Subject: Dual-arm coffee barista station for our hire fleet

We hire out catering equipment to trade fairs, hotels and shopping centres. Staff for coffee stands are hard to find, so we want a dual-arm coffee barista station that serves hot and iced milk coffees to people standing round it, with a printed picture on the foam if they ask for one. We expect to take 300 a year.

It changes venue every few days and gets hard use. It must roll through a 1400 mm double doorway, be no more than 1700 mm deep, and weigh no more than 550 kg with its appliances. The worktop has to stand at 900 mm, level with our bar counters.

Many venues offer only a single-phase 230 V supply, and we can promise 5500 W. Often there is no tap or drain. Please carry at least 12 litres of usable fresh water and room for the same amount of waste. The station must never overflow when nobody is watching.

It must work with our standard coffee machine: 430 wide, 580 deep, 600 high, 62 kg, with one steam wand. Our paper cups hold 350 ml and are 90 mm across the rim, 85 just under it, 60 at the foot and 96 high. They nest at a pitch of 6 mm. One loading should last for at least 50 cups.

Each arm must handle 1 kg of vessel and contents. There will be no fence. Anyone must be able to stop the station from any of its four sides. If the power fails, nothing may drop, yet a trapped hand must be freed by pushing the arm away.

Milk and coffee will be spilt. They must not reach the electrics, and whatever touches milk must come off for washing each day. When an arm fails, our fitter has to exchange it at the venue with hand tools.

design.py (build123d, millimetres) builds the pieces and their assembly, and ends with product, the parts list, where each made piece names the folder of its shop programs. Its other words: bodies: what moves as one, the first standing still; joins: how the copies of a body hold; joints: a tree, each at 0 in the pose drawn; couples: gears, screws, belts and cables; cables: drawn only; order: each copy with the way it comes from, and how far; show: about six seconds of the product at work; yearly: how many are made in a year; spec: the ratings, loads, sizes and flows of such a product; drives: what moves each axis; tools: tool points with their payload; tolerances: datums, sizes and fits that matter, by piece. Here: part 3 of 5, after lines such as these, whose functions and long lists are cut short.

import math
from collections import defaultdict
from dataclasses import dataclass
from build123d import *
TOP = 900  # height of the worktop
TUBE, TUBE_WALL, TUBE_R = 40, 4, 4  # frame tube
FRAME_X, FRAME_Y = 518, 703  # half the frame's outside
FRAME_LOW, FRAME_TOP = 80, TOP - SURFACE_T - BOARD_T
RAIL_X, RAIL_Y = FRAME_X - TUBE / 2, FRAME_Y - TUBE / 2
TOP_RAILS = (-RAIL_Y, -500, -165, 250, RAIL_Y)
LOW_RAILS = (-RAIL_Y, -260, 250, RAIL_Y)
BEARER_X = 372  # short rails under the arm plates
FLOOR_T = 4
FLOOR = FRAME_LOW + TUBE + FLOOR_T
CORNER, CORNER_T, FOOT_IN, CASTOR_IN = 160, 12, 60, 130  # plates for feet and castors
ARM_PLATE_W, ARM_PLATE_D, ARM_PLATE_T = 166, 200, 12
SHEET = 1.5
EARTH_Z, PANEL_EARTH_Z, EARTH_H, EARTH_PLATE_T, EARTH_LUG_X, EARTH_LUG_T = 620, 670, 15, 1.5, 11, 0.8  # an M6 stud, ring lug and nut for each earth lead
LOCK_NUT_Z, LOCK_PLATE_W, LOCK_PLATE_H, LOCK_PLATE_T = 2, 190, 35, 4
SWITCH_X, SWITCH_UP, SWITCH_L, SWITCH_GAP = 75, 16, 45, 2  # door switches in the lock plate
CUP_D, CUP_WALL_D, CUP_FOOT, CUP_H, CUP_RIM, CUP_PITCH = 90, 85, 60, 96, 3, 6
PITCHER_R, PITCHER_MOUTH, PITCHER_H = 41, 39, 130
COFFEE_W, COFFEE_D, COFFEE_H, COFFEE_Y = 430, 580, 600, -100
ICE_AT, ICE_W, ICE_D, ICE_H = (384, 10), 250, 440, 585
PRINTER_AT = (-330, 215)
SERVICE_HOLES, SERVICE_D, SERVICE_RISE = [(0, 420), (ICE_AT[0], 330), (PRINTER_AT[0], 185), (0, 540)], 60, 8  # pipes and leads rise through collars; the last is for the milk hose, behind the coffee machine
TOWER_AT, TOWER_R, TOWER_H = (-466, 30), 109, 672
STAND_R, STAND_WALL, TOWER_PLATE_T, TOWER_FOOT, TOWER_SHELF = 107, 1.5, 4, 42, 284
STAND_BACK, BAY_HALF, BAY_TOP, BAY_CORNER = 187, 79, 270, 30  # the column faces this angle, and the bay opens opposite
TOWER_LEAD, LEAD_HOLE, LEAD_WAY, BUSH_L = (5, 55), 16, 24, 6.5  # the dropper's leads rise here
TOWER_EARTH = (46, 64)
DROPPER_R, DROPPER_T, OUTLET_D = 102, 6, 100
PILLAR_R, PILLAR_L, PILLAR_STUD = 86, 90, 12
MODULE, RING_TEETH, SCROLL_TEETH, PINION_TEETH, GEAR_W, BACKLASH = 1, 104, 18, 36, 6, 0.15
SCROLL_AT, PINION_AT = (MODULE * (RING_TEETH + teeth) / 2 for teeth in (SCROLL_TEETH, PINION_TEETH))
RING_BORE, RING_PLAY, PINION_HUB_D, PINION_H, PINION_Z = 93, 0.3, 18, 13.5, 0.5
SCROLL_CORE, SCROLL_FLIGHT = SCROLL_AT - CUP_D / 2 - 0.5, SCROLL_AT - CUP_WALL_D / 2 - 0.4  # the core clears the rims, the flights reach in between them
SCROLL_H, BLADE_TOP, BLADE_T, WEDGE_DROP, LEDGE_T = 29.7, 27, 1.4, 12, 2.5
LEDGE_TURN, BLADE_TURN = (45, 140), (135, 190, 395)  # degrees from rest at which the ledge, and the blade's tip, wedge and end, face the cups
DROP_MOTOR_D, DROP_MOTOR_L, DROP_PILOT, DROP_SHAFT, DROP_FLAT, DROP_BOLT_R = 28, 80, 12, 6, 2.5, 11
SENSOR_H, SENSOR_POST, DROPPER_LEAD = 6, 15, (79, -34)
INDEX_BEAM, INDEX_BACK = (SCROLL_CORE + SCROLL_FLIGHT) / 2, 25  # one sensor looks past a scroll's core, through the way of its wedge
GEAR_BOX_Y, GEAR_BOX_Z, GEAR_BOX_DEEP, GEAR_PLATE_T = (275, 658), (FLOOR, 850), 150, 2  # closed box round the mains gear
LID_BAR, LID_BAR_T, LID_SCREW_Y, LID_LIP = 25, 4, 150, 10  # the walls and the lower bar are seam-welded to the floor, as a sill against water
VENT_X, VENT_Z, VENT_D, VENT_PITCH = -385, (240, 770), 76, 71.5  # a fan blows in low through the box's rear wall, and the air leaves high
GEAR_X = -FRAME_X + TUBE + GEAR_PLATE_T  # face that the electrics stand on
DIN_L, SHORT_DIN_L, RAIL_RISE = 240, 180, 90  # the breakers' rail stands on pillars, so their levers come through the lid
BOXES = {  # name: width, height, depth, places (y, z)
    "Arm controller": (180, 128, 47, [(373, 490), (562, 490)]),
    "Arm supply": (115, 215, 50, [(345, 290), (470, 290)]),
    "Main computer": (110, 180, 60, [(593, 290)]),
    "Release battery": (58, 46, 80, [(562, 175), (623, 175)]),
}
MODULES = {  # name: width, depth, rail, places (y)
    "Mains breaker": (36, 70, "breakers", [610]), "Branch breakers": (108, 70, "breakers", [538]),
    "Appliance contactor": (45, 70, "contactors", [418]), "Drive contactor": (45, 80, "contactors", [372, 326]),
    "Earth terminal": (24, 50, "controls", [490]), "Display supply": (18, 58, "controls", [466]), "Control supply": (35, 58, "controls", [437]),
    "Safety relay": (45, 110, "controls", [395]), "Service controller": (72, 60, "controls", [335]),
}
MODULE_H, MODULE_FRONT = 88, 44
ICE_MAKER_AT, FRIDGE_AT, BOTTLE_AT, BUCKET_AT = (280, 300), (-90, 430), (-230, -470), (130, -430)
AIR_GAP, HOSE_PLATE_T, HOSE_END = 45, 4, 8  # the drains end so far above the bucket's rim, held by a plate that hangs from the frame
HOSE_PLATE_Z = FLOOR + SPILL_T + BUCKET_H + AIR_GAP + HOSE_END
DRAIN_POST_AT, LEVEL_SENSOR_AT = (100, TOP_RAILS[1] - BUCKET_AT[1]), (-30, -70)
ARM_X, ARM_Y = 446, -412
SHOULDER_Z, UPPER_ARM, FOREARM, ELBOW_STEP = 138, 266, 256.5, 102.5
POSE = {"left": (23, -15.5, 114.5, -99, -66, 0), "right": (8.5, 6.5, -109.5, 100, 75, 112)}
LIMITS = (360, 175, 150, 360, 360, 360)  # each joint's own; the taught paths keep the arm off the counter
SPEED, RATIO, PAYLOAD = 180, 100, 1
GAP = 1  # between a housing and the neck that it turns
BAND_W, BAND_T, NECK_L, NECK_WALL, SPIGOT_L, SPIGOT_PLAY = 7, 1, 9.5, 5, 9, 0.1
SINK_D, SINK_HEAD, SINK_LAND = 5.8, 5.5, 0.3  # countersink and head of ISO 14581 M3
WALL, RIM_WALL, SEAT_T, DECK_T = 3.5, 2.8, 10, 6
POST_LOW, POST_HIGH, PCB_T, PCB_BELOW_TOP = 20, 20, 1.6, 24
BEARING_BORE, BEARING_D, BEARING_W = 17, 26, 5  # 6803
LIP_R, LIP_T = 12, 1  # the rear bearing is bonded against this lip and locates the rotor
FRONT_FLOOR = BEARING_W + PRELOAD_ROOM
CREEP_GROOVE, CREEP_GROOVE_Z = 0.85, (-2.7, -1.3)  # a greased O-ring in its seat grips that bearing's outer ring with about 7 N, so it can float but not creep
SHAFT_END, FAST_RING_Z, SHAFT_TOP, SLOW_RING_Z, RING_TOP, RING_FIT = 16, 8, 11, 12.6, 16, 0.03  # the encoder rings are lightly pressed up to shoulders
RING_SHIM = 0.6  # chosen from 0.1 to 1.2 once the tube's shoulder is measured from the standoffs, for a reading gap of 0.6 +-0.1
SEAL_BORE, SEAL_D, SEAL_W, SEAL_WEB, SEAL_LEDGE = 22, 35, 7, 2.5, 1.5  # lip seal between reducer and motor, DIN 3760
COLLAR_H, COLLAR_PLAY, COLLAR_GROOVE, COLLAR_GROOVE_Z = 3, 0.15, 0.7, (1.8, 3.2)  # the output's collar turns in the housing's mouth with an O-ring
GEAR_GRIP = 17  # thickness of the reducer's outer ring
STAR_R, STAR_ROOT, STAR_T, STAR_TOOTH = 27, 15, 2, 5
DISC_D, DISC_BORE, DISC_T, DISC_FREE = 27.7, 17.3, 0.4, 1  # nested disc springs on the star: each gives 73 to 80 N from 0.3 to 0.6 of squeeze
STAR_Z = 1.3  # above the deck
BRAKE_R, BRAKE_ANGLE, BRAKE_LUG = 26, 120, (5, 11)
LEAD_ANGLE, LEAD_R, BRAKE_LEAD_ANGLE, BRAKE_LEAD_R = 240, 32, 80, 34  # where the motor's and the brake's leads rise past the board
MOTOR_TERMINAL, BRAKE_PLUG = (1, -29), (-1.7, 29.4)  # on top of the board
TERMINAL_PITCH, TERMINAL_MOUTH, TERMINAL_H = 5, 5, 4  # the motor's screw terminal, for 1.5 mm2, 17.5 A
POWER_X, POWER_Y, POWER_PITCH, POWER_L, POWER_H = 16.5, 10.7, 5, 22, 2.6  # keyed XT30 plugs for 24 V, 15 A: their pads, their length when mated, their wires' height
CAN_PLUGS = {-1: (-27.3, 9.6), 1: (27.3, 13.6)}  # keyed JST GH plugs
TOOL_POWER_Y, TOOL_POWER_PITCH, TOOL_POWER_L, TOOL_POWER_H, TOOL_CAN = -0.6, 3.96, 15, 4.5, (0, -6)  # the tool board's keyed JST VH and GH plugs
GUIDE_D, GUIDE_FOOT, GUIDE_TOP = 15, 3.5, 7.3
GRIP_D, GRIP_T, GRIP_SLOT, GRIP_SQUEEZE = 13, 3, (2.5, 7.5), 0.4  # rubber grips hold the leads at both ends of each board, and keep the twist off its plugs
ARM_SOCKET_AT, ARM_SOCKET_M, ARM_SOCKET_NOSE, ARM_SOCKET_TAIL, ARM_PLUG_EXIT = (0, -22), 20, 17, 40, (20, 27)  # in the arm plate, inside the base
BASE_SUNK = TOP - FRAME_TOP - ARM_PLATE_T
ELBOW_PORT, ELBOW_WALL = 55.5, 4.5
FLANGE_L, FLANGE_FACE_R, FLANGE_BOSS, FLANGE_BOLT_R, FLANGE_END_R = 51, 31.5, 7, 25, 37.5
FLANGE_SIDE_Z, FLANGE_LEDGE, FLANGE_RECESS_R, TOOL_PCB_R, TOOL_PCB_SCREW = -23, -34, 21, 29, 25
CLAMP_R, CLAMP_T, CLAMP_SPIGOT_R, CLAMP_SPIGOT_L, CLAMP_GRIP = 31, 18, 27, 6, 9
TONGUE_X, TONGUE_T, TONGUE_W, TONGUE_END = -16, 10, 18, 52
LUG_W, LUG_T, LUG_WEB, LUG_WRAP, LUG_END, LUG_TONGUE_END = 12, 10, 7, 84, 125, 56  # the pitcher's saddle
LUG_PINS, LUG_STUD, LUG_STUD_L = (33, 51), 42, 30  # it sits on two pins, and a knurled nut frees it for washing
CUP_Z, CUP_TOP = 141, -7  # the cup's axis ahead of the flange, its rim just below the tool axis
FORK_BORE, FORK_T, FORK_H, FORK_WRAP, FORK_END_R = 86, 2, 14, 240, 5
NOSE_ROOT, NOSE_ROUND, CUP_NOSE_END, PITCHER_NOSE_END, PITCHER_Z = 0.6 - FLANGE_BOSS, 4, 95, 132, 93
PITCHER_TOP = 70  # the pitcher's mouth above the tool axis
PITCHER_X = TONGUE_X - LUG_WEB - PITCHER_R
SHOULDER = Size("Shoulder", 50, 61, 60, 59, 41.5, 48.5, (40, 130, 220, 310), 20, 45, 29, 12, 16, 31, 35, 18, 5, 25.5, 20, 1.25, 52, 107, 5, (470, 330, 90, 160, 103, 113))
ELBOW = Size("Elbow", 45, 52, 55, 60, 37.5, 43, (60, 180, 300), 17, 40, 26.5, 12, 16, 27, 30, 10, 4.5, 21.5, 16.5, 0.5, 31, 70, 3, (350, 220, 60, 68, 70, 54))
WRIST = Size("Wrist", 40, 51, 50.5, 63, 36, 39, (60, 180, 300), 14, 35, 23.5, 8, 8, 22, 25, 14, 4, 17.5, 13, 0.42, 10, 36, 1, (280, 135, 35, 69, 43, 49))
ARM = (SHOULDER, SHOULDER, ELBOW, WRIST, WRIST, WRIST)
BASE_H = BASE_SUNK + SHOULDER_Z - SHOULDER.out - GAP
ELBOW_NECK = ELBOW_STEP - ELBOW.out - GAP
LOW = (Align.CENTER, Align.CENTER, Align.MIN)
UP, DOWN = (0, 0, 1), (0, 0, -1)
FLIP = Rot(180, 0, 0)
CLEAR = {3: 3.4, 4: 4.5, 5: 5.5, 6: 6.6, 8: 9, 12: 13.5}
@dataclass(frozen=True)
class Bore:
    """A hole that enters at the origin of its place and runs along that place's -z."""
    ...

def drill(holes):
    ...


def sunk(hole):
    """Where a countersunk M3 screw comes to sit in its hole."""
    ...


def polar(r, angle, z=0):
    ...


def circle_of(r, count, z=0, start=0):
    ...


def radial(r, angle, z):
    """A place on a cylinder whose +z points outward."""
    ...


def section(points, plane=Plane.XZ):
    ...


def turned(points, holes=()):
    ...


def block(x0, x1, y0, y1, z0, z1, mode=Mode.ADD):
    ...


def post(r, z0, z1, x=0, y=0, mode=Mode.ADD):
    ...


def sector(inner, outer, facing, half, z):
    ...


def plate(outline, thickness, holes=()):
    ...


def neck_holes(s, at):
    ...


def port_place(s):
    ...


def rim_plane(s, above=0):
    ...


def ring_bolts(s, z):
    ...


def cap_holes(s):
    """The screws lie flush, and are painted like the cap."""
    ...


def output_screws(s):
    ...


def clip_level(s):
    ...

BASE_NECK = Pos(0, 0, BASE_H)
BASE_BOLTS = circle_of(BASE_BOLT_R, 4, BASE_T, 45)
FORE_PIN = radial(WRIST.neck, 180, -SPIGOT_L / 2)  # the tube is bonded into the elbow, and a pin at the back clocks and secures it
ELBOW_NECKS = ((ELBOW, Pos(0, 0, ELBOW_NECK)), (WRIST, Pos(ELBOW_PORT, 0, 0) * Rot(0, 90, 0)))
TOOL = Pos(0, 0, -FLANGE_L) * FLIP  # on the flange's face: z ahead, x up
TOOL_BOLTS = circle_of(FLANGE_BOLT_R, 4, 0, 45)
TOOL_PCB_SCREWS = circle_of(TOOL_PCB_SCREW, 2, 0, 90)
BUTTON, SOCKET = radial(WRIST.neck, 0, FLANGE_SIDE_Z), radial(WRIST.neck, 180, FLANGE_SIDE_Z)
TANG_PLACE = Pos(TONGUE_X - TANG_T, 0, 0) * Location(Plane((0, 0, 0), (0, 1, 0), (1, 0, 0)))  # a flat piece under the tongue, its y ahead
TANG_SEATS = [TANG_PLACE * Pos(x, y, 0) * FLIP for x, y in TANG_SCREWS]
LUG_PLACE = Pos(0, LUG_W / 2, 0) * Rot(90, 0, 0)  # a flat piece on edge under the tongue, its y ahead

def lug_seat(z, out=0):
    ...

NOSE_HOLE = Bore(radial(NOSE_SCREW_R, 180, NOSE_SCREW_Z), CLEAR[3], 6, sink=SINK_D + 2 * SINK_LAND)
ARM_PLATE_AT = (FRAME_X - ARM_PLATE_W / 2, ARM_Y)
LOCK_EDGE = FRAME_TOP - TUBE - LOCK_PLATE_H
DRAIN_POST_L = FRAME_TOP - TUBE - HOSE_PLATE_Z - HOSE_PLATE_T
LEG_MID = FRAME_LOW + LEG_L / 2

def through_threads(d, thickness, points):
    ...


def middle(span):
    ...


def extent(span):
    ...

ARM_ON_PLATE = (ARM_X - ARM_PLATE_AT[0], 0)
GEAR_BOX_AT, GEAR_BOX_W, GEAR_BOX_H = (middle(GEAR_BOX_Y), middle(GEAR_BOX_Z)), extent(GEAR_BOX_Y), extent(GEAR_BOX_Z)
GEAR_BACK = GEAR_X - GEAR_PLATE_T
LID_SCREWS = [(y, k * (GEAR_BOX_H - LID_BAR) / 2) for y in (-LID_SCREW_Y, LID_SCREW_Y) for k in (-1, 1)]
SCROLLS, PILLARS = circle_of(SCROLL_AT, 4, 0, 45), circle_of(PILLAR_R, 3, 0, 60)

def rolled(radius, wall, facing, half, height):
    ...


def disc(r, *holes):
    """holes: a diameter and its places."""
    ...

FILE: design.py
# ---------------------------------------------------------------- cup dropper
# The stack rests on the blades of four scrolls, which a ring gear turns in step. In one turn the stack drops onto their ledges,
# the blades enter above the lowest rim, and their wedges push that cup 10 off the next, so that it falls into the fork.
# A cup clings with 2.4 N and a full stack weighs 7 N: with friction 0.3 that asks 0.2 N m of the motor's 0.6. A turn takes a second.
MOTOR_PLACE = Pos(PINION_AT, 0, -DROPPER_T)
MOTOR_BOLTS = circle_of(DROP_BOLT_R, 4, 0, 45)
DROPPER_FACE = Pos(0, 0, DROPPER_T)
MOTOR_HOLES = [Bore(DROPPER_FACE * Pos(PINION_AT, 0) * p, CLEAR[3], DROPPER_T + 2, sink=SINK_D + 2 * SINK_LAND) for p in MOTOR_BOLTS]
SENSORS = (polar(58, -21), SCROLLS[0] * Pos(INDEX_BEAM, -INDEX_BACK) * Rot(0, 0, -90))  # one sees the lowest cup, the other a wedge's end, from which the motor's encoder counts to the place of rest
DROPPER_HOLES = (MOTOR_HOLES + [Bore(DROPPER_FACE * Pos(PINION_AT, 0), DROP_PILOT, DROPPER_T + 5, ream=True)] + [Bore(DROPPER_FACE * p, CLEAR[4], DROPPER_T + 2) for p in PILLARS]
                 + [h for d, places in ((5, SCROLLS), (3, SENSORS)) for h in through_threads(d, DROPPER_T, [tuple(p.position)[:2] for p in places])])
RING_OUTLINE = [(RING_BORE / 2, 0.5 - DROPPER_T, 0.5), ((OUTLET_D - RING_PLAY) / 2, 0.5 - DROPPER_T, 0.5), ((OUTLET_D - RING_PLAY) / 2, 0),
                (MODULE * (RING_TEETH / 2 + 1), 0), (MODULE * (RING_TEETH / 2 + 1), GEAR_W), (RING_BORE / 2, GEAR_W, 1.5)]
PINION_OUTLINE = [(DROP_SHAFT / 2, 0, 0.3), (MODULE * (PINION_TEETH / 2 + 1), 0), (MODULE * (PINION_TEETH / 2 + 1), GEAR_W - PINION_Z), (PINION_HUB_D / 2, GEAR_W - PINION_Z),
                  (PINION_HUB_D / 2, PINION_H, 0.5), (DROP_SHAFT / 2, PINION_H, 0.3)]
PINION_HOLE = Bore(radial(PINION_HUB_D / 2, 0, PINION_H - 4), 4, 10, 8.5)


def dropper_base_outline(stock=0):
    return disc(DROPPER_R, (OUTLET_D - 2 * stock, (0, 0)), (LEAD_HOLE, DROPPER_LEAD))


def make_dropper_base():
    return plate(dropper_base_outline(), DROPPER_T, DROPPER_HOLES)


def tooth_gaps(teeth, start=0):
    """Involute, 20 degrees; a tooth stands at the angle start."""
    pitch, involute = MODULE * teeth / 2, lambda a: math.tan(a) - a
    base, root, tip = pitch * math.cos(math.radians(20)), pitch - 1.25 * MODULE, pitch + 1.2 * MODULE
    half = lambda r: (math.pi * MODULE / 2 + BACKLASH) / (2 * pitch) - involute(math.radians(20)) + involute(math.acos(min(base / r, 1)))
    at = lambda r, side: (r * math.cos(half(r)), side * r * math.sin(half(r)))
    with BuildSketch() as gap:
        with BuildLine():
            for side in (-1, 1):
                ThreePointArc(*[at(r, side) for r in (max(base, root), (max(base, root) + pitch + tip) / 3, tip)])
                if root < base:
                    Line(at(root, side), at(base, side))
            for r in (root, tip):
                Line(at(r, -1), at(r, 1))
        make_face()
    with BuildSketch() as gaps:
        with PolarLocations(0, teeth, start + 180 / teeth):
            add(gap.sketch)
    return gaps.sketch


def gear(outline, teeth, holes=()):
    with BuildPart() as piece:
        revolve(section(outline), Axis.Z)
        extrude(tooth_gaps(teeth), GEAR_W, dir=UP, mode=Mode.SUBTRACT)
        drill(holes)
    return piece.part


def make_ring_gear():
    return gear(RING_OUTLINE, RING_TEETH)


def make_dropper_pinion():
    return gear(PINION_OUTLINE, PINION_TEETH, [PINION_HOLE])


def make_cup_scroll():
    """At rest its +x faces the cups; it turns anticlockwise. Its core lies over the ring gear and keeps that down."""
    bore, tip, neck_top, root = SHOULDER_SCREW_D / 2 + 0.1, MODULE * (SCROLL_TEETH / 2 + 1), GEAR_W + 0.4, SCROLL_CORE - 1
    start, wedge, end = BLADE_TURN
    with BuildPart() as piece:
        revolve(section([(bore, 0, 0.3), (tip, 0), (tip, neck_top), (SCROLL_CORE, neck_top), (SCROLL_CORE, SCROLL_H, 1.5), (SCROLL_CORE - 3, SCROLL_H), (SCROLL_CORE - 3, neck_top + 3),
                         (bore + 3, neck_top + 3), (bore + 3, SCROLL_H), (bore, SCROLL_H, 0.3)]), Axis.Z)
        extrude(tooth_gaps(SCROLL_TEETH, 180 / SCROLL_TEETH), neck_top, dir=UP, mode=Mode.SUBTRACT)
        extrude(sector(root, SCROLL_FLIGHT, -middle(LEDGE_TURN), extent(LEDGE_TURN) / 2, BLADE_TOP - CUP_PITCH + 0.6), LEDGE_T, dir=DOWN)
        for turn in range(start, end + 1, 10):
            depth = BLADE_T + WEDGE_DROP * max(turn - wedge, 0) / (end - wedge)
            add(section([(root, BLADE_TOP - depth), (SCROLL_FLIGHT, BLADE_TOP - depth), (SCROLL_FLIGHT, BLADE_TOP), (root, BLADE_TOP)], Plane.XZ.rotated((0, 0, -turn))))
        loft()
    return piece.part


SHOULDER_SCREW_D = 6  # shoulder diameter, h8
SHOULDER_SCREW_L = 30  # shoulder length, +0.25 / 0
SHOULDER_SCREW_M = 5  # thread, major diameter
SHOULDER_SCREW_PITCH = 0.8  # thread pitch
SHOULDER_SCREW_B = 9.5  # thread length below the shoulder, neck included
SHOULDER_SCREW_NECK = 3.86  # neck diameter between thread and shoulder
SHOULDER_SCREW_NECKW = 2.4  # neck length, without thread
SHOULDER_SCREW_RELIEF = 2  # grinding relief under the head, where the shoulder doesn't guide
SHOULDER_SCREW_HEAD = 10  # head diameter
SHOULDER_SCREW_K = 4.5  # head height
SHOULDER_SCREW_HEX = 3  # hexagon socket, across flats
SHOULDER_SCREW_SOCKET = 2.4  # socket depth


def make_scroll_screw():
    down = (Align.CENTER, Align.CENTER, Align.MAX)
    with BuildPart() as screw:
        with Locations((0, 0, SHOULDER_SCREW_L + SHOULDER_SCREW_K)):
            Cylinder(SHOULDER_SCREW_HEAD / 2, SHOULDER_SCREW_K, align=down)
        chamfer(screw.edges().group_by(Axis.Z)[-1], 0.04 * SHOULDER_SCREW_HEAD)
        with BuildSketch(Plane.XY.offset(SHOULDER_SCREW_L + SHOULDER_SCREW_K)):
            RegularPolygon(SHOULDER_SCREW_HEX / 2, 6, major_radius=False)
        extrude(amount=-SHOULDER_SCREW_SOCKET, mode=Mode.SUBTRACT)
        with Locations((0, 0, SHOULDER_SCREW_L)):
            Cylinder(0.47 * SHOULDER_SCREW_D, SHOULDER_SCREW_RELIEF, align=down)
        with Locations((0, 0, SHOULDER_SCREW_L - SHOULDER_SCREW_RELIEF)):
            Cylinder(SHOULDER_SCREW_D / 2, SHOULDER_SCREW_L - SHOULDER_SCREW_RELIEF, align=down)  # the ground shoulder
        chamfer(screw.edges().group_by(Axis.Z)[0], 0.03 * SHOULDER_SCREW_D)
        Cylinder(SHOULDER_SCREW_NECK / 2, SHOULDER_SCREW_NECKW, align=down)
        with Locations((0, 0, -SHOULDER_SCREW_NECKW)):
            Cylinder(SHOULDER_SCREW_M / 2, SHOULDER_SCREW_B - SHOULDER_SCREW_NECKW, align=down)  # the thread, at its major diameter
        chamfer(screw.edges().group_by(Axis.Z)[0], 0.6 * SHOULDER_SCREW_PITCH)
    return screw.part


def make_dropper_motor():
    outline = [(0, -DROP_MOTOR_L), (DROP_MOTOR_D / 2, -DROP_MOTOR_L, 1), (DROP_MOTOR_D / 2, 0, 0.3), (DROP_PILOT / 2 - 0.02, 0), (DROP_PILOT / 2 - 0.02, 2, 0.3),
               (DROP_SHAFT / 2 + 0.02, 2), (DROP_SHAFT / 2 + 0.02, -15), (0, -15)]
    return turned(outline, [Bore(p, 3, 6) for p in MOTOR_BOLTS])


def make_dropper_motor_shaft():
    end = DROPPER_T + PINION_Z + PINION_H
    with BuildPart() as piece:
        revolve(section([(0, -15), (DROP_SHAFT / 2 - 0.01, -15), (DROP_SHAFT / 2 - 0.01, end, 0.4), (0, end)]), Axis.Z)
        block(DROP_FLAT, DROP_SHAFT, -DROP_SHAFT, DROP_SHAFT, DROPPER_T, end, Mode.SUBTRACT)
    return piece.part


def make_dropper_pillar():
    with BuildPart() as piece:
        with BuildSketch():
            RegularPolygon(4, 6, major_radius=False)
        extrude(amount=PILLAR_L)
        post(2, -PILLAR_STUD, 0)
        post(2, PILLAR_L - PILLAR_STUD, PILLAR_L, mode=Mode.SUBTRACT)
    return piece.part


def make_dropper_sensor():
    with BuildPart() as piece:
        block(-8, 8, -5, 5, 0, SENSOR_H)
        drill([Bore(Pos(0, 0, SENSOR_H), CLEAR[3], SENSOR_H)])
    return piece.part


# ---------------------------------------------------------------- electrics in the cabinet
def gear_box(name):
    """Its back is z = 0, with two threads."""
    width, height, depth, places = BOXES[name]
    with BuildPart() as piece:
        Box(width, height, depth, align=LOW)
        fillet(piece.edges().filter_by(Axis.Y), 3)
        for k in (-1, 1):
            post(2, 0, 8, 0, k * (height / 2 - 15), Mode.SUBTRACT)
    return piece.part


def din_rail(length):
    """Top-hat rail 35 x 7.5, EN 60715."""
    with BuildPart() as piece:
        block(-length / 2, length / 2, -13.5, 13.5, 0, 7.5)
        block(-length / 2, length / 2, -17.5, 17.5, 6.5, 7.5)
        block(-length / 2, length / 2, -12.5, 12.5, 1, 7.5, Mode.SUBTRACT)
        drill([Bore(Pos(k * (length / 2 - 10), 0, 1), CLEAR[4], 1) for k in (-1, 1)])
    return piece.part


def make_rail_pillar():
    return turned([(0, 12), (2, 12), (2, 0), (8, 0, 0.5), (8, RAIL_RISE, 0.5), (2, RAIL_RISE), (2, RAIL_RISE - 12), (0, RAIL_RISE - 12)])


def din_module(name):
    width, depth, rail, places = MODULES[name]
    with BuildPart() as piece:
        block(-width / 2, width / 2, -MODULE_H / 2, MODULE_H / 2, 4.5, 0.7 * depth)
        block(-width / 2, width / 2, -MODULE_FRONT / 2, MODULE_FRONT / 2, 7.5, depth)
        block(-width / 2, width / 2, -17.5, 17.5, 6.5, 7.5, Mode.SUBTRACT)
        block(-width / 2, width / 2, -15.5, 15.5, 4.5, 6.5, Mode.SUBTRACT)
    return piece.part


def cold_unit(width, depth, height):
    with BuildPart() as piece:
        block(-width / 2, width / 2, -depth / 2, depth / 2, 12, height)
        fillet(piece.edges().filter_by(Axis.Z), 10)
        with GridLocations(width - 60, depth - 60, 2, 2):
            Cylinder(16, 12, align=LOW)
        block(-width / 2, width / 2, -depth / 2 + 40, -depth / 2 + 43, height - 3, height, Mode.SUBTRACT)
    return piece.part


# ---------------------------------------------------------------- appliances; x across, y from the front, z from the worktop
def side_view(points, x0, x1, mode=Mode.ADD):
    extrude(section(points, Plane.YZ.offset(x0)), x1 - x0, dir=(1, 0, 0), mode=mode)


CHEEK, COFFEE_FRONT, COFFEE_FEET, DRIP_TOP, BAY = 16, 140, 40, 106, 104
SCREEN_LOW, SCREEN_HIGH, SCREEN_LEAN = 397, 522, 27
WAND_AT = (135, 105)

def make_coffee_machine():
    half, inner = COFFEE_W / 2, COFFEE_W / 2 - CHEEK
    with BuildPart() as piece:
        for k in (-1, 1):
            side_view([(12, COFFEE_FEET), (COFFEE_D, COFFEE_FEET), (COFFEE_D, COFFEE_H, 10), (125, COFFEE_H, 8), (27, 538, 5), (-2, 385, 4), (COFFEE_FRONT - 8, 332), (COFFEE_FRONT - 8, DRIP_TOP + 4), (12, DRIP_TOP + 4, 4)], k * half, k * inner)
        side_view([(COFFEE_FRONT, COFFEE_FEET), (COFFEE_D - 2, COFFEE_FEET), (COFFEE_D - 2, COFFEE_H - 4), (235, COFFEE_H - 4), (265, 536), (32, 536, 4), (SCREEN_LEAN + 1, SCREEN_HIGH), (SCREEN_LEAN + 4, SCREEN_HIGH),
                   (4, SCREEN_LOW), (0, SCREEN_LOW), (2, 378, 3), (COFFEE_FRONT, 356)], -inner, inner)
        with BuildPart():  # brow over the spout
            side_view([(-6, SCREEN_LOW - 3), (-5, 373, 3), (40, 366), (40, SCREEN_LOW - 3)], -BAY, BAY)
            extrude(section([(-BAY, 40), (-BAY, 3), (-84, -6), (84, -6), (BAY, 3), (BAY, 40)], Plane.XY), SCREEN_LOW, dir=UP, mode=Mode.INTERSECT)
        block(-inner, inner, 15, COFFEE_FRONT, COFFEE_FEET, DRIP_TOP)  # drip tray
        with Locations((0, 78, DRIP_TOP)):
            with GridLocations(0, 12, 1, 9):
                Box(2 * inner - 30, 4, 6, mode=Mode.SUBTRACT)
        block(-150, 150, 240, 560, COFFEE_H - 4, COFFEE_H)  # hopper lid
        post(10, 345, 368, *WAND_AT)  # steam wand
        post(5, 290, 345, *WAND_AT)
        post(7.5, 268, 290, *WAND_AT)
    return piece.part


def make_coffee_machine_screen():
    with BuildPart() as piece:
        side_view([(1, SCREEN_LOW), (4, SCREEN_LOW), (SCREEN_LEAN + 4, SCREEN_HIGH), (SCREEN_LEAN + 1, SCREEN_HIGH)], CHEEK - COFFEE_W / 2, COFFEE_W / 2 - CHEEK)
    return piece.part


SCREEN = Location(Plane((0, 1, SCREEN_LOW), (1, 0, 0), (0, SCREEN_LOW - SCREEN_HIGH, SCREEN_LEAN)))  # on the glass
DIAL_AT, KEY_AT = (139, 40), (171, 108)


def make_coffee_machine_display():
    with BuildSketch() as outline:
        with Locations((0, 65)):
            RectangleRounded(166, 112, 2)
    return plate(outline.sketch, 0.6)


def make_coffee_machine_dial():
    """A touch wheel with two finger tracks round its key."""
    tracks = [p for r in (11, 23) for p in ((r - 2.5, 1.5), (r - 1.5, 0.4), (r + 1.5, 0.4), (r + 2.5, 1.5))]
    return turned([(0, 0), (0, 1.5), *tracks, (32, 1.5, 0.8), (32, 0)])


def make_coffee_machine_key():
    return turned([(0, 0), (8, 0), (8, 1.5, 0.8), (0, 1.5)])


def make_coffee_machine_spout_light():
    return rolled(66, 4, 270, 22, 3)


WAND_LIGHTS = [Location(Plane((0, COFFEE_FRONT, 356), (1, 0, 0), (0, 356 - 378, 2 - COFFEE_FRONT))) * Pos(k * 132, 59) for k in (-1, 1)]  # under the head


def make_coffee_machine_wand_light():
    return turned([(0, 0), (12, 0), (12, 2.5, 1), (8, 2.5), (8, 1), (0, 1)])


def make_coffee_machine_bay():
    with BuildPart() as piece:
        block(-BAY, BAY, COFFEE_FRONT - 8, COFFEE_FRONT, DRIP_TOP, 354)
        block(-45, 45, 85, COFFEE_FRONT - 8, 340, 354)
        side_view([(40, 354), (40, 366), (COFFEE_FRONT, 356), (COFFEE_FRONT, 354)], -BAY + 8, BAY - 8)  # ceiling
    return piece.part


def make_coffee_machine_spout():
    with BuildPart() as piece:
        with BuildSketch(Plane.XY.offset(318)):
            with Locations((0, 102)):
                RectangleRounded(96, 60, 22)
        extrude(amount=22)
        post(24, 304, 318, 0, 100)
        for x in (-12, 12):
            post(5, 294, 304, x, 96)
    return piece.part


def make_coffee_machine_light():
    with BuildPart() as piece:
        block(-3, 3, COFFEE_FRONT - 8, COFFEE_FRONT, DRIP_TOP + 10, 345)
    return piece.part


def make_coffee_machine_plinth():
    with BuildPart() as piece:
        block(-190, 190, 45, COFFEE_D - 20, 10, COFFEE_FEET)
        with Locations((0, COFFEE_D / 2 + 10, 0)):
            with GridLocations(COFFEE_W - 44, COFFEE_D - 70, 2, 2):
                Cylinder(17, COFFEE_FEET, align=LOW)
    return piece.part


ICE_HEAD, ICE_HEAD_W, ICE_HEAD_LOW, ICE_PLINTH = 120, 214, 402, 72


def make_ice_dispenser():
    with BuildPart() as piece:
        block(-ICE_W / 2, ICE_W / 2, 0, ICE_D, ICE_PLINTH, ICE_H)
        fillet(piece.edges().filter_by(Axis.Z), 10)
    return piece.part


def make_ice_dispenser_head():
    with BuildPart() as piece:
        block(-ICE_HEAD_W / 2 - 6, ICE_HEAD_W / 2 - 6, -ICE_HEAD, 0, ICE_HEAD_LOW, ICE_H - 2)
        fillet(piece.edges().filter_by(Axis.Z).group_by(Axis.Y)[0], 5)
        side_view([(0, ICE_HEAD_LOW), (-85, ICE_HEAD_LOW), (-70, 338), (0, 338)], -85, 25)  # ice chute
    return piece.part


def make_ice_dispenser_screen():
    with BuildPart() as piece:
        block(-ICE_HEAD_W / 2, ICE_HEAD_W / 2 - 12, -ICE_HEAD - 1.5, -ICE_HEAD, ICE_HEAD_LOW + 5, ICE_H - 7)
        fillet(piece.edges().filter_by(Axis.Y), 3)
    return piece.part


def make_ice_dispenser_light():
    with BuildPart() as piece:
        block(-ICE_HEAD_W / 2 - 8, -ICE_HEAD_W / 2 - 6, 8 - ICE_HEAD, 40 - ICE_HEAD, ICE_HEAD_LOW, ICE_H - 10)
    return piece.part


def make_ice_dispenser_tray():
    with BuildPart() as piece:
        block(-ICE_W / 2 + 8, ICE_W / 2 - 8, 8, ICE_D - 8, 0, ICE_PLINTH)
        side_view([(8, 24), (-55, 24), (-70, ICE_PLINTH + 14), (0, ICE_PLINTH + 14), (0, ICE_PLINTH), (8, ICE_PLINTH)], -ICE_W / 2 + 8, ICE_W / 2 - 8)
        with Locations((0, -34, ICE_PLINTH + 14)):
            with GridLocations(14, 0, 15, 1):
                Box(6, 50, 8, mode=Mode.SUBTRACT)
        post(SERVICE_D / 2 + 5, 0, SERVICE_RISE + 2, 0, SERVICE_HOLES[1][1] - ICE_AT[1], Mode.SUBTRACT)  # recess for its connections
    return piece.part


PRINTER_BAY, PRINTER_H, PRINTER_SLOPE = (52, 200), 392, 11


def make_pattern_printer():
    with BuildPart() as piece:
        with BuildSketch(Plane.XY.offset(10)):
            with Locations((0, 35)):
                RectangleRounded(205, 290, 90)
        extrude(amount=PRINTER_H + 40)
        split(bisect_by=Plane(Pos(0, 0, PRINTER_H) * Rot(0, -PRINTER_SLOPE, 0)), keep=Keep.BOTTOM)
        fillet(piece.faces().sort_by(Axis.Z)[-1].edges(), 8)
        block(-110, 110, -120, 70, *PRINTER_BAY, Mode.SUBTRACT)
        block(-110, -50, 60, 200, *PRINTER_BAY, Mode.SUBTRACT)
    return piece.part


def make_pattern_printer_lift():
    with BuildPart() as piece:
        post(44, 52, 60, 0, -25)
        block(-10, 10, 0, 70, 52, 60)
        block(-10, 10, 64, 70, 60, PRINTER_BAY[1])
    return piece.part


def make_pattern_printer_foot():
    with BuildPart() as piece:
        with BuildSketch():
            with Locations((0, 35)):
                RectangleRounded(185, 270, 80)
            with Locations((0, SERVICE_HOLES[2][1] - PRINTER_AT[1])):
                Circle(SERVICE_D / 2 + 5, mode=Mode.SUBTRACT)  # recess for its connections
        extrude(amount=10)
    return piece.part


# ---------------------------------------------------------------- where every copy stands, and the order in which it goes on
PLACES, BODIES = defaultdict(list), defaultdict(list, frame=[])
JOINS, JOINTS, COUPLES, DRIVES, TOOLS, CABLES, PORTS, ORDER = ([] for _ in range(8))


def put(piece, place, body="frame"):
    PLACES[piece].append(place)
    BODIES[body].append(name := f"{piece}-{len(PLACES[piece])}")
    return name


def put_all(piece, places, body="frame"):
    return [put(piece, place, body) for place in places]


def copies(piece, shape):
    return [place * shape for place in PLACES[piece]]


def point(frame, p=(0, 0, 0)):
    return [round(v, 4) for v in (frame * Pos(*p)).position]


def way(frame, d=UP):
    return [round(v, 7) for v in (frame * Pos(*Vector(d).normalized())).position - frame.position]


def step(names, frame=Pos(), d=UP, travel=40):
    return {"put": [names] if isinstance(names, str) else list(names), "from": way(frame, d), "travel": travel}


def each(piece, places, body="frame", travel=12):
    """Screws that go in one by one, each along its own axis."""
    return [step(put(piece, place, body), place, UP, travel) for place in places]


def group(name, steps):
    return {"group": name, "steps": steps}


def first(names):
    return {"put": [names] if isinstance(names, str) else list(names)}


def join(kind, one, *others):
    JOINS.extend([one, other, kind] for other in others)


def build_joint(name, s, at, out, body, out_body, sense):
    """One joint, built aside. at: its housing, on body; out: the neck that its output flange enters, on out_body."""
    rotor, size = f"{name} rotor", s.name
    deck, gear, motor = at * Pos(0, 0, s.deck), at * Pos(0, 0, -s.out), at * Pos(0, 0, s.stack_top)
    case = put(f"{size} housing", at, body)
    stack, coils, magnets = put(f"{size} stator", motor, body), put(f"{size} windings", motor, body), put(f"{size} magnet rotor", motor, rotor)
    flex, spline, wave = put(f"{size} flexspline", gear, body), put(f"{size} circular spline", out * Pos(0, 0, GAP), out_body), put(f"{size} wave generator", gear, rotor)
    shaft, flange, tube = put(f"{size} rotor shaft", at, rotor), put(f"{size} output flange", out, out_body), put(f"{size} cable tube", at, out_body)
    front, rear = [(put("Rotor bearing inner ring", seat * Pos(0, 0, -BEARING_W), rotor), put("Rotor bearing outer ring", seat * Pos(0, 0, -BEARING_W), holder)) for seat, holder in ((gear, out_body), (deck * Pos(0, 0, BEARING_W - DECK_T), body))]
    spacer, clip = put("Star spacer", deck * Pos(0, 0, -LIP_T), rotor), put("Circlip", at * Pos(0, 0, clip_level(s)), rotor)
    star, preload = put("Brake star", deck * Pos(0, 0, STAR_Z), f"{name} star"), put("Bearing spring", gear * Pos(0, 0, -FRONT_FLOOR), out_body)
    discs = put_all("Brake spring", [deck * Pos(0, 0, STAR_Z + STAR_T + k * DISC_T) for k in range(s.discs)], rotor)
    shim, ring_shim = put("Brake shim", at * Pos(0, 0, s.springs_top), rotor), put("Encoder shim", deck * Pos(0, 0, SLOW_RING_Z - RING_SHIM), out_body)
    fast_ring, slow_ring = put("Motor encoder ring", deck, rotor), put("Output encoder ring", deck, out_body)
    brake, pcb = deck * polar(BRAKE_R, BRAKE_ANGLE), at * Pos(0, 0, s.pcb)
    board, reader, guide = put(f"{size} drive board", pcb, body), put("Encoder reader", pcb, body), put("Tube guide", pcb, body)
    grip, grommet = put("Lead grip", pcb * Pos(0, 0, GUIDE_TOP - GRIP_T), body), put("Lead grommet", pcb * Pos(s.way_r, 0, (PCB_T - GRIP_T) / 2), body)
    wall, seal = put(f"{size} seal plate", at * Pos(0, 0, s.seat), body), put("Shaft seal", at * Pos(0, 0, s.seat + SEAL_W + 0.3) * FLIP, body)
    rings = [put(f"{size} O-ring", out * Pos(0, 0, GAP - 0.375), out_body), put(f"{size} output O-ring", out * Pos(0, 0, sum(COLLAR_GROOVE_Z) / 2), out_body)]
    creep_ring = put("Bearing O-ring", out * Pos(0, 0, middle(CREEP_GROOVE_Z)), out_body)
    gasket = put(f"{size} cap gasket", at * Location(rim_plane(s)), body)
    posts = [polar(s.post_r, a) for a in s.posts]
    join("glue", case, stack, gasket, rear[1], wall)
    join("glue", shaft, magnets)
    join("press", shaft, wave, front[0], rear[0], fast_ring)
    join("press", wall, seal)
    join("press", creep_ring, flange, front[1])
    join("glue", tube, flange)
    join("press", tube, slow_ring)
    join("solder", board, reader)
    join("press", guide, board, grip)
    join("glue", board, grommet)
    steps = [
        group(f"{name} seal", [first(wall), step(seal, at, DOWN, 10)]),
        group(f"{name} gear", [first(shaft), step(f"@{name} seal", at, DOWN, 50), step([flex, spline, wave], at, DOWN, 40), step(front, at, DOWN, 10), step(magnets, at, UP, 70), step(rear, at, UP, 25)]),
        group(f"{name} output", [first(flange), step(tube, at, UP, 15), step(preload, at, UP, 120), *[step(ring, at, UP, 120) for ring in (creep_ring, *rings)]]),
        group(f"{name} board", [first(board), step(reader, at, DOWN, 10), step(guide, at, DOWN, 15), step(grip, at, UP, 10), step(grommet, at, (1, 0, 0), 10)]),
        group(name, [
            first(case), step([stack, coils], at, DOWN, 90), step(f"@{name} gear", at, DOWN, 110),
            step(put_all("Reducer screw, thread lock", [gear * p * FLIP for p in ring_bolts(s, s.gear_l - GEAR_GRIP)], body), at, DOWN, 35),
            step(f"@{name} output", at, DOWN, 120), step(put_all("Cap screw M3x12, thread lock", [out * p * FLIP for p in output_screws(s)], out_body), at, DOWN, 20),
            *[step(ring, at, UP, 45) for ring in (spacer, star, *discs, shim, clip, fast_ring, ring_shim, slow_ring)],
            step([put("Brake solenoid", brake, body), put("Brake pin", brake, body)], at, UP, 45), step(put("Cap screw M3x8, thread lock", brake * Pos(*BRAKE_LUG, 3), body), at, UP, 45),
            step(put_all("Board standoff", [deck * p for p in posts], body), at, UP, 45), step(f"@{name} board", at, UP, 30),
            step(put_all("Cap standoff", [pcb * Pos(0, 0, PCB_T) * p for p in posts], body), at, UP, 25), step(gasket, at, UP, 35)])]
    closing = [step(put(f"{size} cap", at, body), at, UP, 35), step(put_all("Flush cap screw", [at * sunk(h) for h in cap_holes(s)], body), at, UP, 15)]
    JOINTS.append({"name": rotor, "type": "hinge", "on": body, "moves": rotor, "at": point(at), "axis": way(at)})
    JOINTS.append({"name": f"{name} star", "type": "hinge", "on": rotor, "moves": f"{name} star", "at": point(deck), "axis": way(at), "holds_by": [discs[0], star]})  # it slips under a hard push
    COUPLES.append({"follows": rotor, "drive": name, "ratio": sense * (RATIO + 1), "between": [wave, flex if name[-1] in "12" else spline], "unit": True})
    DRIVES.append({"joint": name, "by": [stack, magnets], "rated": s.rated, "peak": s.peak, "speed": SPEED, "brake": True})
    top, (motor_x, motor_y) = s.pcb + PCB_T, MOTOR_TERMINAL
    for k, colour in zip((-1, 0, 1), ("orange rubber", "white rubber", "brown rubber")):  # three phases of 1.5 mm2
        foot, notch = (point(polar(r, LEAD_ANGLE + 5.5 * k))[:2] for r in (min(s.stator_r - 3, LEAD_R), LEAD_R))
        rise = [(*foot, s.stack_top + s.coil), (*notch, s.deck + 2), (*notch, top + LOOP_H)]
        cable(LEAD_D, colour, run(body, at, rise + into_terminal(motor_x + k * TERMINAL_PITCH, notch[1] - k, motor_y, top), LEAD_BEND))
    for k in (-1, 1):
        coil, notch = (point(Rot(0, 0, BRAKE_ANGLE), (BRAKE_R + k, y, s.deck + 9.5)) for y in (-6.5, -22.2))
        pin, over = (BRAKE_PLUG[0] - k, BRAKE_PLUG[1]), top + PLUG_H + 5 + 0.7 * k
        cable(1.2, "yellow rubber", run(body, at, [coil, notch, (*notch[:2], over), (*pin, over), (*pin, top + PLUG_H)], 3.8))
    return case, steps, closing


def couple(s, at, owner, body):
    """The radial screws of one neck, and the band over them."""
    steps = each("Coupling screw, thread lock", map(sunk, neck_holes(s, at)), body)
    ring = put(f"{s.name} seam band", at, body)
    join("press", ring, owner)
    return steps + [{"put": [ring], "in_place": "wound"}]  # the band is an endless ring, stretched over the link and let go on its seat


def run(body, frame, corners, radius):
    """A cable's way along straight lines, with round corners."""
    p = [Vector(c) for c in corners]
    ways = [(b - a).normalized() for a, b in zip(p, p[1:])]
    out = [(p[0], ways[0])]
    for corner, before, after in zip(p[1:], ways, ways[1:]):
        back = radius * math.tan(math.radians(before.get_angle(after)) / 2)
        out += [(corner - before * back, before), (corner + after * back, after)]
    out.append((p[-1], ways[-1]))
    out = [o for k, o in enumerate(out) if k == 0 or (o[0] - out[k - 1][0]).length > 0.5]
    return [[body, point(frame, q), way(frame, d)] for q, d in out]


def back(through):
    return [[body, p, [-v for v in d]] for body, p, d in through[::-1]]


def cable(d, finish, *parts):
    CABLES.append({"d": d, "finish": finish, "through": [p for part in parts for p in part]})


EARTH = "#9ab828 rubber"
# Two power leads of 1.5 mm2, whose second plug goes on once they are threaded, and the CAN pair: diameter, colour, place in the bundle, pole of the plug.
LEAD_D, LEAD_BEND, CAN_BEND, PLUG_H, ARM_CABLE_D = 2.2, 6.8, 7.6, 8, 7.6
LOOP_H = TERMINAL_H + 2 * LEAD_BEND
WIRES = ((LEAD_D, "red rubber", 2.4, 1), (LEAD_D, "black rubber", 0, -1), (2.5, "blue rubber", -2.5, 0))


def into_terminal(x, y, terminal_y, top):
    """Over a screw terminal from (x, y), and back into its mouth, which faces +y."""
    far = max(terminal_y + TERMINAL_MOUTH, y + LEAD_BEND + 1.5) + LEAD_BEND
    return [(x, y, top + LOOP_H), (x, far, top + LOOP_H), (x, far, top + TERMINAL_H), (x, terminal_y + TERMINAL_MOUTH, top + TERMINAL_H)]


def board_way(s, at, body, rise, side, pole):
    """Along the corners of rise, on up, and over to the power plug or the CAN plug on one side of the board."""
    top, (from_x, y, _) = s.pcb + PCB_T, rise[-1]
    if pole:
        x, mouth, level = side * POWER_X + pole * POWER_PITCH / 2, POWER_Y - POWER_L, top + POWER_H
        over = level + 2 * LEAD_BEND + LEAD_D * (pole > 0)
        return run(body, at, [*rise[:-1], (from_x, y, over), (x, mouth - LEAD_BEND, over), (x, mouth - LEAD_BEND, level), (x, mouth, level)], LEAD_BEND)
    over = top + PLUG_H + CAN_BEND
    return run(body, at, [*rise[:-1], (from_x, y, over), (*CAN_PLUGS[side], over), (*CAN_PLUGS[side], top + PLUG_H)], CAN_BEND)


def axis_way(s, at, out, body, out_body, y, pole):
    """From the board, over, through the grip and down the cable tube to the output flange's face."""
    return back(board_way(s, at, body, [(0, y, s.pcb), (0, y, s.top)], -1, pole)) + [[out_body, point(out, (0, y, 0)), way(out, DOWN)]]


def port_way(s, at, body, y, pole):
    """From the port's mouth, up the jacket round the motor and through the grommet in the board's notch."""
    return board_way(s, at, body, [(s.port - 4, y, 0), (s.way_r, y, 0), (s.way_r, y, s.top)], 1, pole)


def base_loop(at, y):
    """From the arm's plug once round inside the base: the turn takes up J1's twist, and lets the arm be lifted to undo the plug."""
    (reach, height), side, r = ARM_PLUG_EXIT, ARM_SOCKET_AT[1], 28
    corners = [(reach, side), (r, side), (r, r), (-r, r), (-r, y), (0, y)]
    return run("frame", at, [(*p, height + y + rise) for p, rise in zip(corners, (0, 0, 9, 19, 25, 25))] + [(0, y, BASE_H - SPIGOT_L)], CAN_BEND)


def flange_loop(at, body, y, pole):
    """From the cable tube once round inside the tool flange to the tool board: the turn winds and unwinds with J6."""
    level, start = FLANGE_LEDGE + PCB_T, (0, y, -SPIGOT_L)
    if not pole:
        r, z = 19, level + PLUG_H + CAN_BEND
        return run(body, at, [start, *[(*p, z) for p in ((0, y), (r, y), (r, -r), (-r, -r), (-r, 9), TOOL_CAN)], (*TOOL_CAN, level + PLUG_H)], CAN_BEND)
    r, z, pin, low = 24 + y, -19.3, pole * TOOL_POWER_PITCH / 2, level + TOOL_POWER_H
    turn = [point(polar(r, -45 * k, z)) for k in range(1, 6)]
    return run(body, at, [start, (0, y, z), (r, y, z), *turn, (pin, r + 0.5, low), (pin, TOOL_POWER_Y + TOOL_POWER_L, low)], LEAD_BEND)


def build_tool(side, at, body):
    """The clamp on the flange, its nose, and the fork or the pitcher."""
    pin, left = put("Flange pin", at * Pos(FLANGE_BOLT_R, 0, -5), body), side == "left"
    clamp = at * Rot(0, 0, 0 if left else 90)
    root, cover = put("Tool clamp" if left else "Pitcher clamp", clamp, body), put("Cup nose" if left else "Pitcher nose", clamp, body)
    steps = [step(pin, at, UP, 10), step(root, at, UP, 15), step(put_all("Tool screw, thread lock", [at * Pos(0, 0, CLAMP_GRIP) * p for p in TOOL_BOLTS], body), at, UP, 40),
             step(cover, at, UP, 70), *each("Coupling screw, thread lock", [clamp * sunk(NOSE_HOLE)], body)]
    if left:
        upright = lambda x: clamp * Location(Plane((x, 0, CUP_Z), (0, 0, 1), (1, 0, 0)))
        tang, holder = put("Fork tang", clamp * TANG_PLACE, body), put("Cup fork", upright(CUP_TOP - CUP_RIM - FORK_H / 2), body)
        comes, cup = (0, 0, 1), put("Dark cup", upright(CUP_TOP - CUP_H), body)
        join("rests", cup, holder)
        last = [step(put_all("Cap screw M3x8, thread lock", [clamp * p for p in TANG_SEATS], body), clamp, (-1, 0, 0), 25), step(cup, clamp, (1, 0, 0), 100)]
        spot = (CUP_TOP - CUP_RIM, 0, CUP_Z)
    else:
        tang, holder = put("Pitcher lug", clamp * LUG_PLACE, body), put("Pitcher", clamp * Pos(PITCHER_X, PITCHER_H - PITCHER_TOP, PITCHER_Z) * Rot(90, 0, 0), body)
        comes, spot, dowels = (-1, 0, 0), (PITCHER_X, 0, PITCHER_Z), put_all("Pitcher pin", [clamp * lug_seat(z, -6) for z in LUG_PINS], body)
        join("glue", cover, root)  # bedded in food-grade silicone, round the tongue too
        join("press", root, *dowels)
        steps += [step(dowels, clamp, comes, 25), *each("Pitcher stud, thread lock", [clamp * lug_seat(LUG_STUD, LUG_STUD_L - TONGUE_T)], body, 30)]
        last = each("Pitcher nut", [clamp * lug_seat(LUG_STUD, LUG_T)], body, 15)
    join("weld", tang, holder)
    TOOLS.append({"on": holder, "at": point(clamp, spot), "payload_kg": PAYLOAD})
    return pin, steps + [group(f"{side} tool", [first(holder), step(tang, clamp, [-v for v in comes], 20)]), step(f"@{side} tool", clamp, comes, 70)] + last


def build_arm(side, x, feed):
    q, links = POSE[side], ["frame"] + [f"{side} {n}" for n in ("shoulder", "upper arm", "forearm", "wrist 1", "wrist 2", "tool")]
    names = [f"{side} J{k}" for k in range(1, 7)]
    base = Pos(x, ARM_Y, TOP - BASE_SUNK)
    lift, wrist_out = Pos(0, 0, SHOULDER.out + GAP), Pos(0, 0, -WRIST.out - GAP)
    n1 = base * BASE_NECK
    h1 = n1 * lift * Rot(0, 0, 90 + q[0])
    n2 = h1 * port_place(SHOULDER)
    h2 = n2 * lift * Rot(0, 0, 180 + q[1])
    h3 = h2 * Pos(UPPER_ARM, 0, 0) * Rot(0, 0, 180)
    n3 = h3 * Rot(0, 0, 180 + q[2]) * Pos(0, 0, -ELBOW.out - GAP)
    bend = n3 * Pos(0, 0, -ELBOW_NECK)
    h4 = bend * Pos(FOREARM, 0, 0) * Rot(0, 180, 0)
    n4 = h4 * Rot(0, 0, -q[3]) * wrist_out
    h5 = n4 * port_place(WRIST).inverse()
    n5 = h5 * Rot(0, 0, 180 + q[4]) * wrist_out
    h6 = n5 * port_place(WRIST).inverse()
    n6 = h6 * Rot(0, 0, q[5]) * wrist_out
    housings, necks = (h1, h2, h3, h4, h5, h6), (n1, n2, n3, n4, n5, n6)
    upper, upper_end, fore, fore_end = h2 * port_place(SHOULDER), h3 * port_place(ELBOW), bend * ELBOW_NECKS[1][1], h4 * port_place(WRIST)

    # J1 and J2 stand on their outputs, so their housings turn; the others turn their outputs
    sides = [(links[k + 1], links[k]) if k < 2 else (links[k], links[k + 1]) for k in range(6)]
    cases, caps = [], []
    for k, (s, at, out) in enumerate(zip(ARM, housings, necks)):
        JOINTS.append({"name": names[k], "type": "hinge", "on": links[k], "moves": links[k + 1], "at": point(at), "axis": way(at, DOWN if k == 3 else UP), "range": [-LIMITS[k] - q[k], LIMITS[k] - q[k]]})
        case, steps, closing = build_joint(names[k], s, at, out, *sides[k], -1 if k in (0, 1, 3) else 1)
        cases.append(case)
        caps += closing
        ORDER.extend(steps)

    foot, elbow, flange = put("Arm base", base), put("Elbow bend", bend, links[3]), put("Tool flange", n6, links[6])
    skirt, pcb = put("Base skirt", Pos(x, ARM_Y, TOP)), n6 * Pos(0, 0, FLANGE_LEDGE)
    join("glue", skirt, "Worktop-1")  # bedded in silicone, with a bead round the base that isn't drawn
    pin, tool = build_tool(side, n6 * TOOL, links[6])
    forearm, fore_pin = put("Forearm tube", fore, links[3]), put("Forearm pin", fore * FORE_PIN * FLIP, links[3])
    join("press", pin, flange)
    join("glue", forearm, elbow)  # epoxy on 1900 mm2: at 10 N/mm2 it bears 320 N m of bending, against the elbow's peak of 70
    join("press", fore_pin, elbow)
    hand = 1 if x > 0 else -1  # the left arm plate is the right one turned round
    inside = base * Rot(0, 0, 90 - 90 * hand)
    socket = inside * Pos(*ARM_SOCKET_AT)
    ORDER.extend([
        group(f"{side} flange", [first(flange), step(put("Tool board", pcb, links[6]), n6), step(put_all("Cover screw", [pcb * Pos(0, 0, PCB_T) * p for p in TOOL_PCB_SCREWS], links[6]), n6),
                                 *each("Release button", [n6 * BUTTON], links[6], 15), *each("Tool socket", [n6 * SOCKET], links[6], 15), *tool]),
        group(f"{side} hand", [first(f"@{names[5]}"), step(f"@{side} flange", n6, DOWN, 15), *couple(WRIST, n6, flange, links[6])]),
        group(f"{side} wrist", [first(f"@{names[4]}"), step(f"@{side} hand", n5, DOWN, 15), *couple(WRIST, n5, cases[5], links[5]),
                                step(f"@{names[3]}", n4, UP, 15), *couple(WRIST, n4, cases[4], links[4])]),
        group(f"{side} forearm", [first(elbow), step(forearm, fore), step(fore_pin, fore * FORE_PIN, UP, 12),
                                  step(f"@{side} wrist", fore, UP, 15), *couple(WRIST, fore_end, cases[3], links[3])]),
        group(f"{side} upper arm", [first(f"@{names[1]}"), step(put("Upper arm tube", upper, links[2]), upper), *couple(SHOULDER, upper, cases[1], links[2]),
                                    step(f"@{names[2]}", upper), *couple(ELBOW, upper_end, cases[2], links[2])]),
        group(f"{side} arm", [first(f"@{side} upper arm"), step(f"@{side} forearm", n3, DOWN, 15), *couple(ELBOW, n3, elbow, links[3]),
                              step(f"@{names[0]}", n2, DOWN, 15), *couple(SHOULDER, n2, cases[0], links[1])]),
        step(foot), step(put_all("Base screw, thread lock", [base * p for p in BASE_BOLTS]), travel=100), step(skirt, travel=90), step(put("Arm plug", socket), travel=100),
        step(f"@{side} arm", n1, UP, 300), *couple(SHOULDER, n1, foot, links[0]), *caps])  # the caps go on once the leads are plugged in

    wire(ARM_CABLE_D, "grey rubber", *feed, point(socket, (0, 0, -160)), point(socket, (0, 0, -ARM_SOCKET_TAIL)))
    for d, finish, y, pole in WIRES:
        hollow = [axis_way(s, at, out, *sides[j], y, pole) for j, (s, at, out) in enumerate(zip(ARM, housings, necks))]
        port = [port_way(s, at, sides[j][0], y, pole) for j, (s, at) in enumerate(zip(ARM, housings))]
        cable(d, finish, base_loop(inside, hand * y), back(hollow[0]))
        cable(d, finish, back(port[0]), back(hollow[1]))
        cable(d, finish, back(port[1]), port[2])
        cable(d, finish, hollow[2], run(links[3], bend, [(0, y, 30), (0, y, 0), (ELBOW_PORT, y, 0)], 25), port[3])
        cable(d, finish, hollow[3], port[4])
        cable(d, finish, hollow[4], port[5])
        cable(d, finish, hollow[5], flange_loop(n6, links[6], y, pole))
    for k, y in ((k, y) for k in (1, -1) for y in (-1.8, -0.6, 0.6, 1.8)):  # button and socket
        cable(1, "grey rubber", run(links[6], n6, [(k * (WRIST.neck - 12), y, FLANGE_SIDE_Z), (k * 17, y, FLANGE_SIDE_Z), (k * 17, y, FLANGE_SIDE_Z - 4.5)], 3.7))


def on_side(x, y=0, z=0):
    """A flat piece upright along the cabinet's side: its x runs to the rear, its y up."""
    return Location(Plane((x, y, z), (0, 1, 0), (1, 0, 0)))


def on_floor(points, rise=0):
    return [Pos(x, y, FLOOR + rise) for x, y in points]


def earth_stud(on, place, body="frame"):
    """The step that welds it on."""
    stud = put("Earth stud", place, body)
    join("weld", stud, on)
    return step(stud, place, UP, 10)


def earth_lug(place, body="frame"):
    """The steps that bolt a lead's lug onto the stud there."""
    return each("Earth lug", [place * Pos(0, 0, EARTH_PLATE_T)], body, 15) + each("Earth nut", [place * Pos(0, 0, EARTH_PLATE_T + EARTH_LUG_T)], body, 15)


def lug_end(place, y=0, z=EARTH_H):
    return point(place, (EARTH_LUG_X, y, z))


def leg_stud(i, j, z):
    return Pos(i * (FRAME_X - TUBE), j * RAIL_Y, z) * Rot(0, -90 * i, 0)


def bolted(places, grip, length=16):
    """M4 screws with nuts, through sheet."""
    return each(f"Cap screw M4x{length}", places, travel=length + 2) + each("Rail nut", [p * Pos(0, 0, -grip) * FLIP for p in places], travel=10)


def panel_button(piece, at, body="frame"):
    return [step(put(piece, at, body), at, UP, 55), step(put("Stop button nut", at * Pos(0, 0, -SHEET) * FLIP, body), at, DOWN, 55)]


def door_lock(door, at, sense):
    """The steps that fit its barrel, and the step for its plug and cam."""
    name = f"{door} lock"
    barrel, plug = put("Lock barrel", at, door), put("Lock plug", at, name)
    JOINTS.append({"name": name, "type": "hinge", "on": door, "moves": name, "at": point(at), "axis": way(at, (0, 0, sense)), "range": [0, 90], "holds_by": [barrel, plug]})
    return [step(barrel, at, UP, 25), step(put("Lock nut", at * Pos(0, 0, LOCK_NUT_Z - SHEET), door), at, DOWN, 25)], step(plug, at, DOWN, 70)


def door_switch(plate_at, x, gap):
    """It is screwed through the lock plate, towards a door that stands gap off the plate."""
    at = plate_at * Pos(x, SWITCH_UP, 0)
    return [step(put("Door switch", at * Pos(0, 0, LOCK_PLATE_T + gap - SWITCH_GAP)), at, DOWN, 25), step(put("Switch nut", at * FLIP), at, DOWN, 50)]


GEAR_BOX = on_side(GEAR_BACK, *GEAR_BOX_AT)
VENTS = [Pos(VENT_X, GEAR_BOX_Y[1], z) * Rot(-90, 0, 0) for z in VENT_Z]
STAND = Pos(*TOWER_AT, TOP) * Rot(0, 0, STAND_BACK)
DROPPER = STAND * Pos(0, 0, TOWER_SHELF + DROPPER_T)
BOX_STUD, LID_STUD = on_side(GEAR_X, 545, 600), on_side(GEAR_BACK + GEAR_BOX_DEEP, 473, 685) * FLIP
TOWER_STUD = Pos(*TOWER_AT, TOP) * Pos(*TOWER_EARTH, 0) * FLIP
HOSE_PLATE = Pos(*BUCKET_AT, HOSE_PLATE_Z)
LOCK_PLATES = {j: Location(Plane((0, j * (FRAME_Y - LOCK_PLATE_T), LOCK_EDGE), (-j, 0, 0), (0, j, 0))) for j in (-1, 1)}

def build_frame():
    low, high, across, along = FRAME_LOW + TUBE / 2, FRAME_TOP - TUBE / 2, Rot(0, 90, 0), Rot(90, 0, 0)
    legs = {(i, j): put("Leg", Pos(i * RAIL_X, j * RAIL_Y, LEG_MID) * Rot(0, 0, 90 - 90 * i)) for i in (-1, 1) for j in (-1, 1)}
    lows = {i: put("Low side rail", Pos(i * RAIL_X, 0, low) * Rot(0, 0, 90 - 90 * i) * along) for i in (-1, 1)}
    tops = {i: put("Top side rail", Pos(i * RAIL_X, 0, high) * Rot(0, 0, 90 - 90 * i) * along) for i in (-1, 1)}
    low_cross = put_all("Cross rail", [Pos(0, y, low) * across for y in LOW_RAILS])
    top_cross = [put(n, Pos(0, y, high) * Rot(0, 0, 180 * (y > 0)) * across) for n, y in zip(("Door rail", "Cross rail", "Cross rail", "Cross rail", "Door rail"), TOP_RAILS)]
    bearers = {i: put("Arm bearer", Pos(i * BEARER_X, (TOP_RAILS[1] + TOP_RAILS[2]) / 2, high) * along) for i in (-1, 1)}
    plate_at = {i: Pos(i * ARM_PLATE_AT[0], ARM_Y, FRAME_TOP) * Rot(0, 0, 90 - 90 * i) for i in (-1, 1)}
    plates, sockets = {i: put("Arm plate", at) for i, at in plate_at.items()}, put_all("Arm socket", [at * Pos(*ARM_ON_PLATE, ARM_PLATE_T) * Pos(*ARM_SOCKET_AT) for at in plate_at.values()])
    floor, panel = put("Floor plate", Pos(0, 0, FLOOR - FLOOR_T)), put("Electrical panel", GEAR_BOX)
    roof = put("Box roof", Pos(GEAR_BACK, GEAR_BOX_AT[0], GEAR_BOX_Z[1]))
    bars = put_all("Lid bar", [GEAR_BOX * Pos(0, y, GEAR_BOX_DEEP - LID_BAR_T) for x, y in LID_SCREWS[:2]])
    strikes = put_all("Lock plate", LOCK_PLATES.values())
    hanger, hose_plate = put("Drain post", HOSE_PLATE * Pos(*DRAIN_POST_AT, HOSE_PLATE_T + DRAIN_POST_L / 2)), put("Hose plate", HOSE_PLATE)
    corners = {(i, j): Pos(i * (FRAME_X - CORNER / 2), j * (FRAME_Y - CORNER / 2), FRAME_LOW - CORNER_T) * Rot(0, 0, a) for i, j, a in ((-1, -1, 0), (1, -1, 90), (1, 1, 180), (-1, 1, 270))}
    feet = {key: put("Corner plate", at) for key, at in corners.items()}
    for (i, j), leg in legs.items():
        join("weld", leg, lows[i], tops[i], low_cross[min(-j, 0)], top_cross[min(-j, 0)], feet[i, j])
    for i in (-1, 1):
        join("weld", lows[i], *low_cross[1:-1], floor)
        join("weld", tops[i], *top_cross[1:-1], plates[i])
        join("weld", bearers[i], *top_cross[1:3], plates[i])
    join("weld", panel, tops[-1], floor, roof, *bars)
    join("weld", floor, bars[0])
    join("weld", hanger, top_cross[1], hose_plate)
    for strike, rail in zip(strikes, (top_cross[0], top_cross[-1])):
        join("weld", strike, rail)
    ORDER.extend([first(legs.values()), step(lows.values(), d=DOWN, travel=50), step(low_cross, d=DOWN, travel=50), step(floor, travel=800),
                  group("electrical box", [first(panel), earth_stud(panel, BOX_STUD), step(bars, GEAR_BOX), step(roof)]), step("@electrical box", travel=50),
                  step(tops.values(), travel=50), step(top_cross, travel=50), step(bearers.values(), travel=50), step(plates.values()), step(feet.values(), d=DOWN), step(strikes, d=DOWN),
                  step(hanger, d=DOWN), step(hose_plate, d=DOWN), step(sockets, d=DOWN, travel=150)])
    return legs, corners, hose_plate
